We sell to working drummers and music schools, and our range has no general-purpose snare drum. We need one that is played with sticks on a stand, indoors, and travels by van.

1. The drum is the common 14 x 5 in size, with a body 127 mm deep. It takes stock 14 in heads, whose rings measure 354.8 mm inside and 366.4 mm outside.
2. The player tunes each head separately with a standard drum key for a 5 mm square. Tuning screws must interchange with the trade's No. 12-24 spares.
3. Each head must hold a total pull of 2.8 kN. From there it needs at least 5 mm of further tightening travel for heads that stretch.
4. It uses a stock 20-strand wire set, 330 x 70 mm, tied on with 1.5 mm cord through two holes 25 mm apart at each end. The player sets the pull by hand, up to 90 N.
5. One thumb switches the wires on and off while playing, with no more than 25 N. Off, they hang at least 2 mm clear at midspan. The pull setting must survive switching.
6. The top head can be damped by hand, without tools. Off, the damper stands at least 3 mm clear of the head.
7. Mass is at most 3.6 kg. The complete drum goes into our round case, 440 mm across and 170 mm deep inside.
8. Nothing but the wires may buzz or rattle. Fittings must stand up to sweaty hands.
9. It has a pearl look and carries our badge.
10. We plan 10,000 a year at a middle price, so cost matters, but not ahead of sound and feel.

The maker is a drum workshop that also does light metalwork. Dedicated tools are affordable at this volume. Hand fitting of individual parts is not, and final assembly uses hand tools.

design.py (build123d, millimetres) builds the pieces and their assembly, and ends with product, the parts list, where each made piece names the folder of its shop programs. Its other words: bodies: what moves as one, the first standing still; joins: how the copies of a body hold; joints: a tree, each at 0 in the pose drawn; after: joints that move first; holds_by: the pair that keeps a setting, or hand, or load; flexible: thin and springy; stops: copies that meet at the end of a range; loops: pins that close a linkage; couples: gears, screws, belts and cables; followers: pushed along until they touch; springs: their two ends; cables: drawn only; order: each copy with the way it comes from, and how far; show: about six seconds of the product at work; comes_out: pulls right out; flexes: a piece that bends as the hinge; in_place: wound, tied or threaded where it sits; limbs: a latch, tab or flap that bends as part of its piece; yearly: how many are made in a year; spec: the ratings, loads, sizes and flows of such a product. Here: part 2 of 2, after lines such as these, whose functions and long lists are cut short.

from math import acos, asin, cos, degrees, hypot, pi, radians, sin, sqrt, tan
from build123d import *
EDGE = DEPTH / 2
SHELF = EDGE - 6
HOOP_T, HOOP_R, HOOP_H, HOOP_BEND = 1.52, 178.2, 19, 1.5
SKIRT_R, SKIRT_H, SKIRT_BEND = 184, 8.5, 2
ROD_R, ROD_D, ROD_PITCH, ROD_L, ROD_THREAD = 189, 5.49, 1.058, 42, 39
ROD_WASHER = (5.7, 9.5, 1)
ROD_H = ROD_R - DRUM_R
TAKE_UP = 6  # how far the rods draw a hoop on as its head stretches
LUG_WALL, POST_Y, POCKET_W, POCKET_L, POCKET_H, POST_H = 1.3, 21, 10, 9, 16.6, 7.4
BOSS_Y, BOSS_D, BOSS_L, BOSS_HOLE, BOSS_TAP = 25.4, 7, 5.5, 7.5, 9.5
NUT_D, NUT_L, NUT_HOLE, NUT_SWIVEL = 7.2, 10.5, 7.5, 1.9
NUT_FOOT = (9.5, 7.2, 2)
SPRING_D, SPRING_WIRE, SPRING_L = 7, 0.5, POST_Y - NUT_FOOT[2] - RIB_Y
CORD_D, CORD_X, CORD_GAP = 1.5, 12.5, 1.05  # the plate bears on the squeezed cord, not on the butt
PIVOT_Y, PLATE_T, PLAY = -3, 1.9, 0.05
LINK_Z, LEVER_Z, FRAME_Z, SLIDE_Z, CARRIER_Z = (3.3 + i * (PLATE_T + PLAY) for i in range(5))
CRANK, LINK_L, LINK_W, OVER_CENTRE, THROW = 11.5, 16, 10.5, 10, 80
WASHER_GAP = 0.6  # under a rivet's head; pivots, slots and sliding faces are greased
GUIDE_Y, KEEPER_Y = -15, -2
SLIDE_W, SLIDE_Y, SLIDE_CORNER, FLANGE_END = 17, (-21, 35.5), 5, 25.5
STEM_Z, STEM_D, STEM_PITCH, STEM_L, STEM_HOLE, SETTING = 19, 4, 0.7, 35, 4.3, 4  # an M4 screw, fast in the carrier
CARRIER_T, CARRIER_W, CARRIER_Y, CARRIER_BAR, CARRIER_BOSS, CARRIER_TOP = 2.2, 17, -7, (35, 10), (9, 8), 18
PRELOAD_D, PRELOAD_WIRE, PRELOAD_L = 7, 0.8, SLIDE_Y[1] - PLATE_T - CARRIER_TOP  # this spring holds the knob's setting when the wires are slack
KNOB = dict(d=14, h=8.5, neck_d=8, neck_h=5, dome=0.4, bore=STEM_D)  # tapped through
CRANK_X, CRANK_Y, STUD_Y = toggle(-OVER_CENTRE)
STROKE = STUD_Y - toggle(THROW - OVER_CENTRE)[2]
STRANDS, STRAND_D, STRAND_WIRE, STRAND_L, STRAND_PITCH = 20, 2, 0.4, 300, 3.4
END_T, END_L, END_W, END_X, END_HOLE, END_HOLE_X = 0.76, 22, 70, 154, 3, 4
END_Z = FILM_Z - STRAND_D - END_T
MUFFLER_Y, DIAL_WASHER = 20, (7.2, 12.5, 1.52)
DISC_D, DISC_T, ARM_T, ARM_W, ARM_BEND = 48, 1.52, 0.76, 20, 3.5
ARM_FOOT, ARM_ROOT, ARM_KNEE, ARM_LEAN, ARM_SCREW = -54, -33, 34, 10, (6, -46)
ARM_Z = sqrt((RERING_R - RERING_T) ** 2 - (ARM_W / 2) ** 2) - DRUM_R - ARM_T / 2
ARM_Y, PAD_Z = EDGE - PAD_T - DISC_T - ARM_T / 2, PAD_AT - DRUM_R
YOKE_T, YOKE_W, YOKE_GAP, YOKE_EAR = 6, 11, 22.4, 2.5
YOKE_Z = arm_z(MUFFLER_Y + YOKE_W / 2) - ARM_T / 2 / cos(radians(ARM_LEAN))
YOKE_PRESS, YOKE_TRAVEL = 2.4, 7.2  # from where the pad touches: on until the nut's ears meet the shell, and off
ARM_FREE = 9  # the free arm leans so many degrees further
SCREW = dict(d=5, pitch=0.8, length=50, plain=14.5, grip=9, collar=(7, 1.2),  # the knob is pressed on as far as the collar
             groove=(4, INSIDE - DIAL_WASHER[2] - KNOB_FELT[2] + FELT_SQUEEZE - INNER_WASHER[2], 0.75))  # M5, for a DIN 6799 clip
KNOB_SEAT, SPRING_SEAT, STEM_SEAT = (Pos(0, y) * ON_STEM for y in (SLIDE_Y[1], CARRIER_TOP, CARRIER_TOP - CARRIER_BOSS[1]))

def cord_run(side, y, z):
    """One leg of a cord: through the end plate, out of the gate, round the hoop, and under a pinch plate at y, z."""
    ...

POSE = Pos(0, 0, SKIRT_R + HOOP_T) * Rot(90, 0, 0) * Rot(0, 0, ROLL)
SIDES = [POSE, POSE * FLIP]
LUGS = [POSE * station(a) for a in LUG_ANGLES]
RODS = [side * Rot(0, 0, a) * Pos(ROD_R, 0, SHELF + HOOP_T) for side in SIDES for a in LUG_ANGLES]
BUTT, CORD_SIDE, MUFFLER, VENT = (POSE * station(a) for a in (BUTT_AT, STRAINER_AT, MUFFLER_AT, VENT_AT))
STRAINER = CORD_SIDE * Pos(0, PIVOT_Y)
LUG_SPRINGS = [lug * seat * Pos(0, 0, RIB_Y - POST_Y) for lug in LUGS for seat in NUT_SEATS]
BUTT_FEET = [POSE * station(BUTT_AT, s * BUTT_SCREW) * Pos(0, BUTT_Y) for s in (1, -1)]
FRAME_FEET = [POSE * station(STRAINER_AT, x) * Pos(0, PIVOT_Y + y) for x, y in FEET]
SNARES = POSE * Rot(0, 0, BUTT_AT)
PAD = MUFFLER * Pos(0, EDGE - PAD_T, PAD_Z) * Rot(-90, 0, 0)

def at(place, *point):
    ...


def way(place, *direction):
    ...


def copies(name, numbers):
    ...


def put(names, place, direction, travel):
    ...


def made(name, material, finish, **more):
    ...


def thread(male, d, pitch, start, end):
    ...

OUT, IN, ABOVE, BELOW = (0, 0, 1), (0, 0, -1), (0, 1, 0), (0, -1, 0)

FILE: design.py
def lug_steps(n, place):
    pair = (2 * n - 1, 2 * n)
    nuts = [{"put": [f"Swivel nut-{k}"], "path": [way(place, 0, -s * (NUT_L + 0.3), 0), way(place, 0, 0, -25)]} for k, s in zip(pair, (1, -1))]
    return [{"group": f"lug {n}", "steps": [{"put": [f"Lug-{n}"]}, *nuts, put(copies("Lug spring", pair), place, IN, 25), put(f"Lug packing-{n}", place, IN, 20)]},
            put(f"@lug {n}", place, OUT, 30), *[put(copies(name, pair), place, IN, 20) for name in ("Broad washer", "Wave washer", "Lug screw")]]


def hoop_steps(name, side, rods):
    return [put(name, side, OUT, 40), put(copies("Rod washer", rods), side, OUT, 30), put(copies("Tension rod", rods), side, OUT, 60)]

def strainer_cord(side):
    loop, hole, film, skirt = cord_run(side, CARRIER_Y, CARRIER_Z)[:4]
    x = side * CORD_X
    through = [("carrier", (x, PIVOT_Y + CARRIER_Y - CARRIER_BAR[1] / 2, CARRIER_Z - CORD_D / 2), BELOW),
               ("snare hoop", (x, -SHELF + 1, skirt[2]), BELOW), ("drum", (x, film[1] + 0.5, film[2]), (0, -0.3, -1)),
               ("snares", (x, hole[1], hole[2] + 2), IN), ("snares", (x - 2 * side, loop[1], loop[2]), (-side, 0, 0)), ("snares", (0, *loop[1:]), (-side, 0, 0))]
    return {"d": CORD_D, "finish": CORD, "through": [[body, at(CORD_SIDE, *point), way(CORD_SIDE, *heading)] for body, point, heading in through]}


BATTER_HEAD, SNARE_HEAD = "14 in batter drum head, coated 0.25 mm film with a dot underneath", "14 in snare-side drum head, 0.075 mm film"
SNARE_SET = "14 in snare wire set, 20 strands"
CORD = "#e0702c fabric"
STEEL, WIRE = "steel DC01", "cold-heading steel C10C"
HARD_STEEL = "structural steel S355"  # cold-forming strip S355MC
STEM_GRIP = CARRIER_TOP - CARRIER_BOSS[1] + STEM_L - SLIDE_Y[1]
KNOB_TURNS = [360 * travel / STEM_PITCH for travel in (-STEM_GRIP, SETTING)]  # from off the stem to the tightest setting
DIAL_TURNS = [360 * travel / SCREW["pitch"] for travel in (-YOKE_PRESS, YOKE_TRAVEL)]
SNARE_PULL, ROD_PULL = 105, 400  # newtons, at the tightest setting and in tune
ROD_GRIP = POST_Y + NUT_L - (SHELF + HOOP_T + ROD_WASHER[2] - ROD_L)
ROD_TURNS = [360 * travel / ROD_PITCH for travel in (-TAKE_UP, ROD_GRIP)]  # from a stretched head until the rod leaves its nut
HOOP_RODS = {"batter hoop": range(1, 9), "snare hoop": range(9, 17)}

product = {
    "name": "Snare drum",
    "yearly": 10000,
    "pieces": {
        **made("Shell", "plywood", "mahogany"),
        **made("Reinforcing ring", "maple", "maple"),
        **made("Wrap", "acetate", "#c3c6a2 plastic", flexible=True),
        **made("Badge", "brass C260", "chrome"),
        **made("Vent grommet", "brass C260", "chrome", set=True),
        "Batter film": {"bought": BATTER_HEAD, "material": "PET", "finish": "#f0eee4 paint", "flexible": True},
        "Dot": {"bought": BATTER_HEAD, "material": "PET", "finish": "#93a1a8 plastic", "flexible": True},
        "Head ring": {"bought": BATTER_HEAD, "material": "aluminium", "finish": "aluminium", "grams": 92},
        "Snare film": {"bought": SNARE_HEAD, "material": "PET", "finish": "clear", "flexible": True},
        "Snare head ring": {"bought": SNARE_HEAD, "material": "aluminium", "finish": "aluminium", "grams": 92},
        **made("Batter hoop", STEEL, "chrome"),
        **made("Snare hoop", STEEL, "chrome"),
        "Rod washer": {"bought": "tension-rod washer, 5.7 x 9.5 x 1", "material": "steel", "finish": "chrome"},
        **made("Tension rod", WIRE, "chrome", threads=[thread(True, ROD_D, ROD_PITCH, [0, 0, -ROD_L], [0, 0, ROD_THREAD - ROD_L])]),
        **made("Lug", "zinc", "chrome", threads=[thread(False, 4, 0.7, [0, y, -BOSS_L], [0, y, BOSS_TAP - BOSS_L]) for y in (BOSS_Y, -BOSS_Y)]),
        **made("Swivel nut", WIRE, "nickel", threads=[thread(False, ROD_D, ROD_PITCH, [0, 0, -NUT_FOOT[2]], [0, 0, NUT_L])]),
        **made("Lug spring", "spring steel", "steel"),
        **made("Lug packing", "felt", "grey felt"),
        "Broad washer": {"bought": "DIN7349 M4 thick washer", "material": "steel", "finish": "zinc steel"},
        "Wave washer": {"bought": "DIN137 M4"},
        "Lug screw": {"bought": "ISO7045 M4x12"},
        **made("Butt", HARD_STEEL, "chrome"),
        "Butt screw": {"bought": "ISO7045 M3x14", "material": "steel", "finish": "chrome"},
        "Butt washer": {"bought": "ISO7093 M3 wide washer", "material": "steel", "finish": "zinc steel"},
        "Butt nut": {"bought": "ISO10511 M3"},
        "Clinch nut": {"bought": "CLINCH M3"},
        **made("Pinch plate", HARD_STEEL, "chrome"),
        "Pinch screw": {"bought": "ISO7045 M3x6", "material": "steel", "finish": "chrome"},
        **made("Strainer frame", HARD_STEEL, "chrome"),
        "Frame screw": {"bought": "ISO7045 M4x18", "material": "steel", "finish": "chrome"},
        "Frame nut": {"bought": "ISO10511 M4"},
        **made("Slide", HARD_STEEL, "chrome"),
        **made("Carrier", "zinc", "chrome", threads=[thread(False, STEM_D, STEM_PITCH, at(STEM_SEAT, 0, 0, 0), at(SPRING_SEAT, 0, 0, 0))]),
        **made("Lever", HARD_STEEL, "chrome"),
        **made("Link", STEEL, "chrome"),
        **made("Shoulder rivet", WIRE, "nickel", set=True),
        **made("Stud spacer", STEEL, "chrome"),
        **made("Slide stud", WIRE, "nickel", set=True),
        "Brake washer": {"bought": "light wave spring washer 4.3 x 8 x 0.3, two waves, 0.9 free, 20 N at 0.65", "material": "stainless spring steel 301", "finish": "steel", "flexible": True},
        "Nylon shim": {"bought": "nylon shim washer 4.3 x 9 x 0.4", "material": "PA6", "finish": "white plastic"},
        **made("Strainer knob", "brass C360", "chrome", threads=[thread(False, STEM_D, STEM_PITCH, [0, 0, 0], [0, 0, KNOB["neck_h"] + KNOB["h"]])]),
        "Strainer stem": {"bought": f"ISO7045 M{STEM_D}x{STEM_L}", "material": "steel", "finish": "chrome"},
        **made("Strainer spring", "stainless spring steel 301", "steel"),
        "Snare strand": {"bought": SNARE_SET, "material": "spring steel", "finish": "steel", "flexible": True, "grams": 0.5},
        "End plate": {"bought": SNARE_SET, "material": "brass", "finish": "brass"},
        "Butt cord": {"bought": "braided nylon cord 1.5 mm", "material": "nylon cord", "finish": CORD, "flexible": True},
        "Strainer cord": {"bought": "braided nylon cord 1.5 mm, strainer end", "material": "nylon cord", "finish": CORD, "flexible": True},
        **made("Knob washer", STEEL, "chrome"),
        **made("Muffler knob", "brass C360", "chrome"),
        **made("Muffler screw", WIRE, "nickel", threads=[thread(True, 5, 0.8, [0, 0, -SCREW["length"]], [0, 0, -SCREW["plain"]])]),
        **made("Felt washer", "felt", "grey felt"),
        "Muffler washer": {"bought": "ISO7089 M5"},
        "Muffler clip": {"bought": "DIN6799 4"},
        **made("Muffler nut", "sintered steel", "blackened steel", threads=[thread(False, 5, 0.8, [0, 0, -YOKE_T], [0, 0, 0])]),
        "Lock nut": {"bought": "ISO7040 M5"},
        **made("Muffler arm", "spring steel", "blackened steel", flexible=True),
        "Arm screw": {"bought": "TAPPING 2.9x9.5"},
        **made("Pad disc", STEEL, "zinc steel"),
        "Pad rivet": {"bought": "RIVET 3x2.28"},
        **made("Felt pad", "felt", "grey felt"),
    },
    "bodies": {
        "drum": [],  # the swivel nuts tilt 2 degrees
        "batter hoop": ["Head ring-1", "Batter hoop-1", *copies("Rod washer", HOOP_RODS["batter hoop"])],
        "snare hoop": ["Snare head ring-1", "Snare hoop-1", *copies("Rod washer", HOOP_RODS["snare hoop"])],
        "lever": ["Lever-1", "Shoulder rivet-2", "Nylon shim-1"],
        "link": ["Link-1"],
        "slide": ["Slide-1", "Slide stud-1", "Stud spacer-1", "Shoulder rivet-3", "Shoulder rivet-4", "Nylon shim-2", "Nylon shim-3", "Strainer spring-1"],
        "strainer knob": ["Strainer knob-1"],
        "carrier": ["Carrier-1", "Strainer stem-1", "Strainer cord-1", "Strainer cord-2"],
        "snares": [*copies("Snare strand", range(1, STRANDS + 1)), "End plate-1", "End plate-2"],
        "muffler knob": ["Muffler knob-1", "Muffler screw-1", "Muffler clip-1", "Lock nut-1"],
        "muffler nut": ["Muffler nut-1"],
        **{f"rod {n}": [f"Tension rod-{n}"] for n in range(1, len(RODS) + 1)},
    },
    "joins": [
        *[[name, "Shell-1", "glue"] for name in ("Reinforcing ring-1", "Reinforcing ring-2", "Wrap-1")],
        ["Vent grommet-1", "Shell-1", "stake"],
        ["Shoulder rivet-1", "Strainer frame-1", "stake"],
        ["Shoulder rivet-2", "Lever-1", "stake"],
        *[[name, "Slide-1", "stake"] for name in ("Shoulder rivet-3", "Shoulder rivet-4", "Slide stud-1")],
        ["Batter film-1", "Head ring-1", "glue"], ["Snare film-1", "Snare head ring-1", "glue"],  # heads and wire set come so
        *[[name, f"End plate-{n}", "solder"] for name in copies("Snare strand", range(1, STRANDS + 1)) for n in (1, 2)],
        *[[f"Clinch nut-{n}", "Butt-1", "press"] for n in (1, 2)],
        ["Butt cord-1", "Butt-1", "tie"],  # pinched under the plate, and its ends knotted above it
        *[[name, "Carrier-1", "tie"] for name in ("Strainer cord-1", "Strainer cord-2")],
        ["Muffler screw-1", "Muffler knob-1", "press"],
        ["Felt pad-1", "Pad disc-1", "glue"],
    ],

    "joints": [
        {"name": "throw", "type": "hinge", "on": "drum", "moves": "lever", "at": at(STRAINER, 0, 0, LEVER_Z), "axis": way(STRAINER, *IN), "range": [0, THROW],
         "holds_by": ["Brake washer-1", "Lever-1"]},  # and the wires' pull holds it on its stop, past centre
        {"name": "link", "type": "hinge", "on": "lever", "moves": "link", "at": at(STRAINER, CRANK_X, CRANK_Y, LINK_Z), "axis": way(STRAINER, *OUT)},
        {"name": "drop", "type": "slide", "on": "drum", "moves": "slide", "at": at(STRAINER, 0, GUIDE_Y, SLIDE_Z), "axis": way(STRAINER, *BELOW)},
        {"name": "setting", "type": "slide", "on": "slide", "moves": "carrier", "at": at(STRAINER, 0, KEEPER_Y, CARRIER_Z), "axis": way(STRAINER, *ABOVE), "range": [-SETTING, SETTING]},
        {"name": "tension", "type": "screw", "on": "carrier", "moves": "strainer knob", "at": at(STRAINER, 0, SLIDE_Y[1], STEM_Z), "axis": way(STRAINER, *BELOW),
         "pitch": STEM_PITCH, "range": KNOB_TURNS, "comes_out": True, "holds_by": ["Strainer knob-1", "Slide-1"]},
        {"name": "wires", "type": "hinge", "on": "drum", "moves": "snares", "at": at(SNARES, END_X + END_L / 2, 0, END_Z), "axis": way(SNARES, 0, -1, 0),
         "flexes": "Butt cord-1"},  # released, the wires shorten and sag; they swing as one piece
        {"name": "muffle", "type": "hinge", "on": "drum", "moves": "muffler knob", "at": at(MUFFLER, 0, MUFFLER_Y, 0), "axis": way(MUFFLER, *OUT), "range": DIAL_TURNS},
        {"name": "draw", "type": "slide", "on": "drum", "moves": "muffler nut", "at": at(MUFFLER, 0, MUFFLER_Y, YOKE_Z), "axis": way(MUFFLER, *IN)},
        # Drawn in tune. A hoop's rods are turned alike, and it follows the first of them
        *[{"name": f"stretch {n}", "type": "slide", "on": "drum", "moves": hoop, "at": at(side, 0, 0, SHELF), "axis": way(side, *IN), "range": [0, TAKE_UP], "flexes": film}
          for n, (hoop, side, film) in enumerate(zip(HOOP_RODS, SIDES, ("Batter film-1", "Snare film-1")), 1)],
        *[{"name": f"tune {n}", "type": "screw", "on": "drum", "moves": f"rod {n}", "at": at(RODS[n - 1], 0, 0, 0), "axis": way(RODS[n - 1], *OUT), "pitch": ROD_PITCH,
           "range": ROD_TURNS, "comes_out": True, **({"after": {f"tune {rods[0]}": ROD_TURNS[0]}} if n > rods[0] else {})} for rods in HOOP_RODS.values() for n in rods],
    ],
    "loops": [{"between": ["link", "slide"], "at": at(STRAINER, 0, STUD_Y, LINK_Z), "axis": way(STRAINER, *OUT)}],
    "couples": [
        {"follows": "wires", "drive": "drop", "ratio": 1.2 / STROKE, "cable": True},
        {"follows": "draw", "drive": "muffle", "ratio": 0.8 / 360, "between": ["Muffler nut-1", "Muffler screw-1"]},
    ],
    # The arm bends all along, and gives as the felt presses; it turns at its root
    "limbs": [{"name": "pad", "of": "Muffler arm-1", "box": [[-ARM_W, ARM_ROOT, 2 * PAD_Z], [ARM_W, EDGE, 0]], "at": at(MUFFLER, 0, ARM_ROOT, ARM_Z), "axis": way(MUFFLER, -1, 0, 0),
               "range": [-3, ARM_FREE], "with": ["Pad disc-1", "Pad rivet-1", "Felt pad-1"]}],
    "followers": [{"joint": "pad", "between": ["pad", "Muffler nut-1"], "toward": 1}, {"joint": "setting", "between": ["Strainer knob-1", "Slide-1"], "toward": -1},
                  *[{"joint": f"stretch {n}", "between": [f"Rod washer-{rods[0]}", f"Tension rod-{rods[0]}"], "toward": -1} for n, rods in enumerate(HOOP_RODS.values(), 1)]],
    # One cord, in two legs that meet on the end plate
    "cables": [strainer_cord(side) for side in (-1, 1)],
    "stops": [
        {"joint": "throw", "at": 0, "between": ["Lever-1", "Strainer frame-1"]},
        {"joint": "throw", "at": THROW, "between": ["Lever-1", "Strainer frame-1"]},
        *[{"joint": "setting", "at": s * SETTING, "between": ["Carrier-1", "Shoulder rivet-4"]} for s in (1, -1)],
        {"joint": "draw", "at": -YOKE_PRESS, "between": ["Muffler nut-1", "Shell-1"]},
        {"joint": "draw", "at": YOKE_TRAVEL, "between": ["Muffler nut-1", "Lock nut-1"]},
    ],
    "springs": [*[{"copy": f"Lug spring-{n}", "from": ["drum", at(place, 0, 0, 0)], "to": ["drum", at(place, 0, 0, SPRING_L)]} for n, place in enumerate(LUG_SPRINGS, 1)],
                {"copy": "Strainer spring-1", "from": ["carrier", at(STRAINER * SPRING_SEAT, 0, 0, 0)], "to": ["slide", at(STRAINER * SPRING_SEAT, 0, 0, PRELOAD_L)]},
                {"copy": "Brake washer-1", "from": ["drum", at(STRAINER, 0, 0, LEVER_Z - WASHER_GAP)], "to": ["lever", at(STRAINER, 0, 0, LEVER_Z)]}],
    "order": [
        {"put": ["Shell-1"]},
        *[put(f"Reinforcing ring-{n}", side, OUT, 40) for n, side in enumerate(SIDES, 1)],
        put("Wrap-1", POSE, OUT, 140),
        put("Badge-1", VENT, OUT, 20), put("Vent grommet-1", VENT, OUT, 20),
        *[step for n, place in enumerate(LUGS, 1) for step in lug_steps(n, place)],
        {"group": "butt", "steps": [{"put": ["Butt-1"]}, put("Clinch nut-1, Clinch nut-2", BUTT, IN, 15)]},
        put("@butt", BUTT, OUT, 20),
        *[put(f"{name}-{n}", place, side, 20) for n, place in enumerate(BUTT_FEET, 1) for name, side in (("Butt screw", OUT), ("Butt washer", IN), ("Butt nut", IN))],
        {"group": "slide", "steps": [{"put": ["Slide-1"]}, put("Carrier-1", STRAINER, OUT, 20), put("Shoulder rivet-4", STRAINER, OUT, 20)]},
        {"group": "lever", "steps": [{"put": ["Lever-1"]}, *[put(name, STRAINER, IN, 20) for name in ("Link-1", "Nylon shim-1", "Shoulder rivet-2")]]},
        {"group": "strainer", "steps": [{"put": ["Strainer frame-1"]}, put("Stud spacer-1", STRAINER, IN, 20), put("@lever", STRAINER, IN, 20),
                                        put("Brake washer-1, Nylon shim-2, Nylon shim-3", STRAINER, IN, 20), put("Shoulder rivet-1", STRAINER, IN, 20),
                                        put("@slide", STRAINER, OUT, 25), put("Shoulder rivet-3, Slide stud-1", STRAINER, IN, 20),
                                        put("Strainer spring-1", STRAINER, OUT, 20), put("Strainer stem-1", STRAINER, BELOW, 80), put("Strainer knob-1", STRAINER, ABOVE, 40)]},
        put("@strainer", STRAINER, OUT, 30),
        *[put(name, place, side, 30) for n, place in enumerate(FRAME_FEET, 1) for name, side in ((f"Frame screw-{n}", OUT), (f"Broad washer-{16 + n}", IN), (f"Frame nut-{n}", IN))],
        {"group": "muffler knob", "steps": [{"put": ["Muffler knob-1"]}, put("Muffler screw-1", MUFFLER, IN, 20)]},
        put("Knob washer-1", MUFFLER, OUT, 20), put("@muffler knob", MUFFLER, OUT, 50),
        put("Felt washer-1", MUFFLER, IN, 50), put("Muffler washer-1", MUFFLER, IN, 50), put("Muffler clip-1", MUFFLER, (-1, 0, 0), 20),
        {"group": "muffler", "steps": [{"put": ["Muffler arm-1"]}, put("Pad disc-1", PAD, OUT, 20), put("Pad rivet-1", PAD, OUT, 20), put("Felt pad-1", PAD, OUT, 20)]},
        put("@muffler", MUFFLER, IN, 40), put("Arm screw-1, Arm screw-2", MUFFLER, IN, 20), put("Muffler nut-1", MUFFLER, IN, 40), put("Lock nut-1", MUFFLER, IN, 20),
        put("Snare film-1, Snare head ring-1", POSE, IN, 40), *hoop_steps("Snare hoop-1", SIDES[1], HOOP_RODS["snare hoop"]),
        put("Batter film-1, Dot-1, Head ring-1", POSE, OUT, 40), *hoop_steps("Batter hoop-1", POSE, HOOP_RODS["batter hoop"]),
        put([*copies("Snare strand", range(1, STRANDS + 1)), "End plate-1", "End plate-2"], POSE, IN, 30),
        {"put": ["Strainer cord-1", "Strainer cord-2"], "in_place": "tied"}, {"put": ["Butt cord-1"], "in_place": "threaded"},
        put("Pinch plate-1", BUTT, OUT, 20), put("Pinch screw-1, Pinch screw-2", BUTT, OUT, 20),
    ],
    "spec": {"grams": 3200, "size": [None, 2 * (SHELF + HOOP_H), 2 * (SKIRT_R + HOOP_T)],
             "work": [{"drive": "throw", "by": "finger", "out": "drop", "travel": 11, "newtons": SNARE_PULL}],
             "loads": [{"joint": "throw", "newtons": 100},
                       {"on": "Carrier-1", "newtons": SNARE_PULL, "way": way(STRAINER, *BELOW), "at": at(STRAINER, 0, CARRIER_Y, CARRIER_Z)},
                       {"on": "Swivel nut-1", "newtons": ROD_PULL, "way": way(LUGS[0], *ABOVE), "at": at(LUGS[0], 0, POST_Y, ROD_H)}]},
    "show": [
        {"move": {f"tune {n}": -720 for n in HOOP_RODS["batter hoop"]}, "seconds": 1.2},
        {"move": {"throw": THROW}, "seconds": 1.2},
        {"move": {"throw": 0}, "seconds": 1.2},
        {"move": {"tension": -360}, "seconds": 0.8},
        {"move": {"muffle": 1440}, "seconds": 1.4},
    ],
}
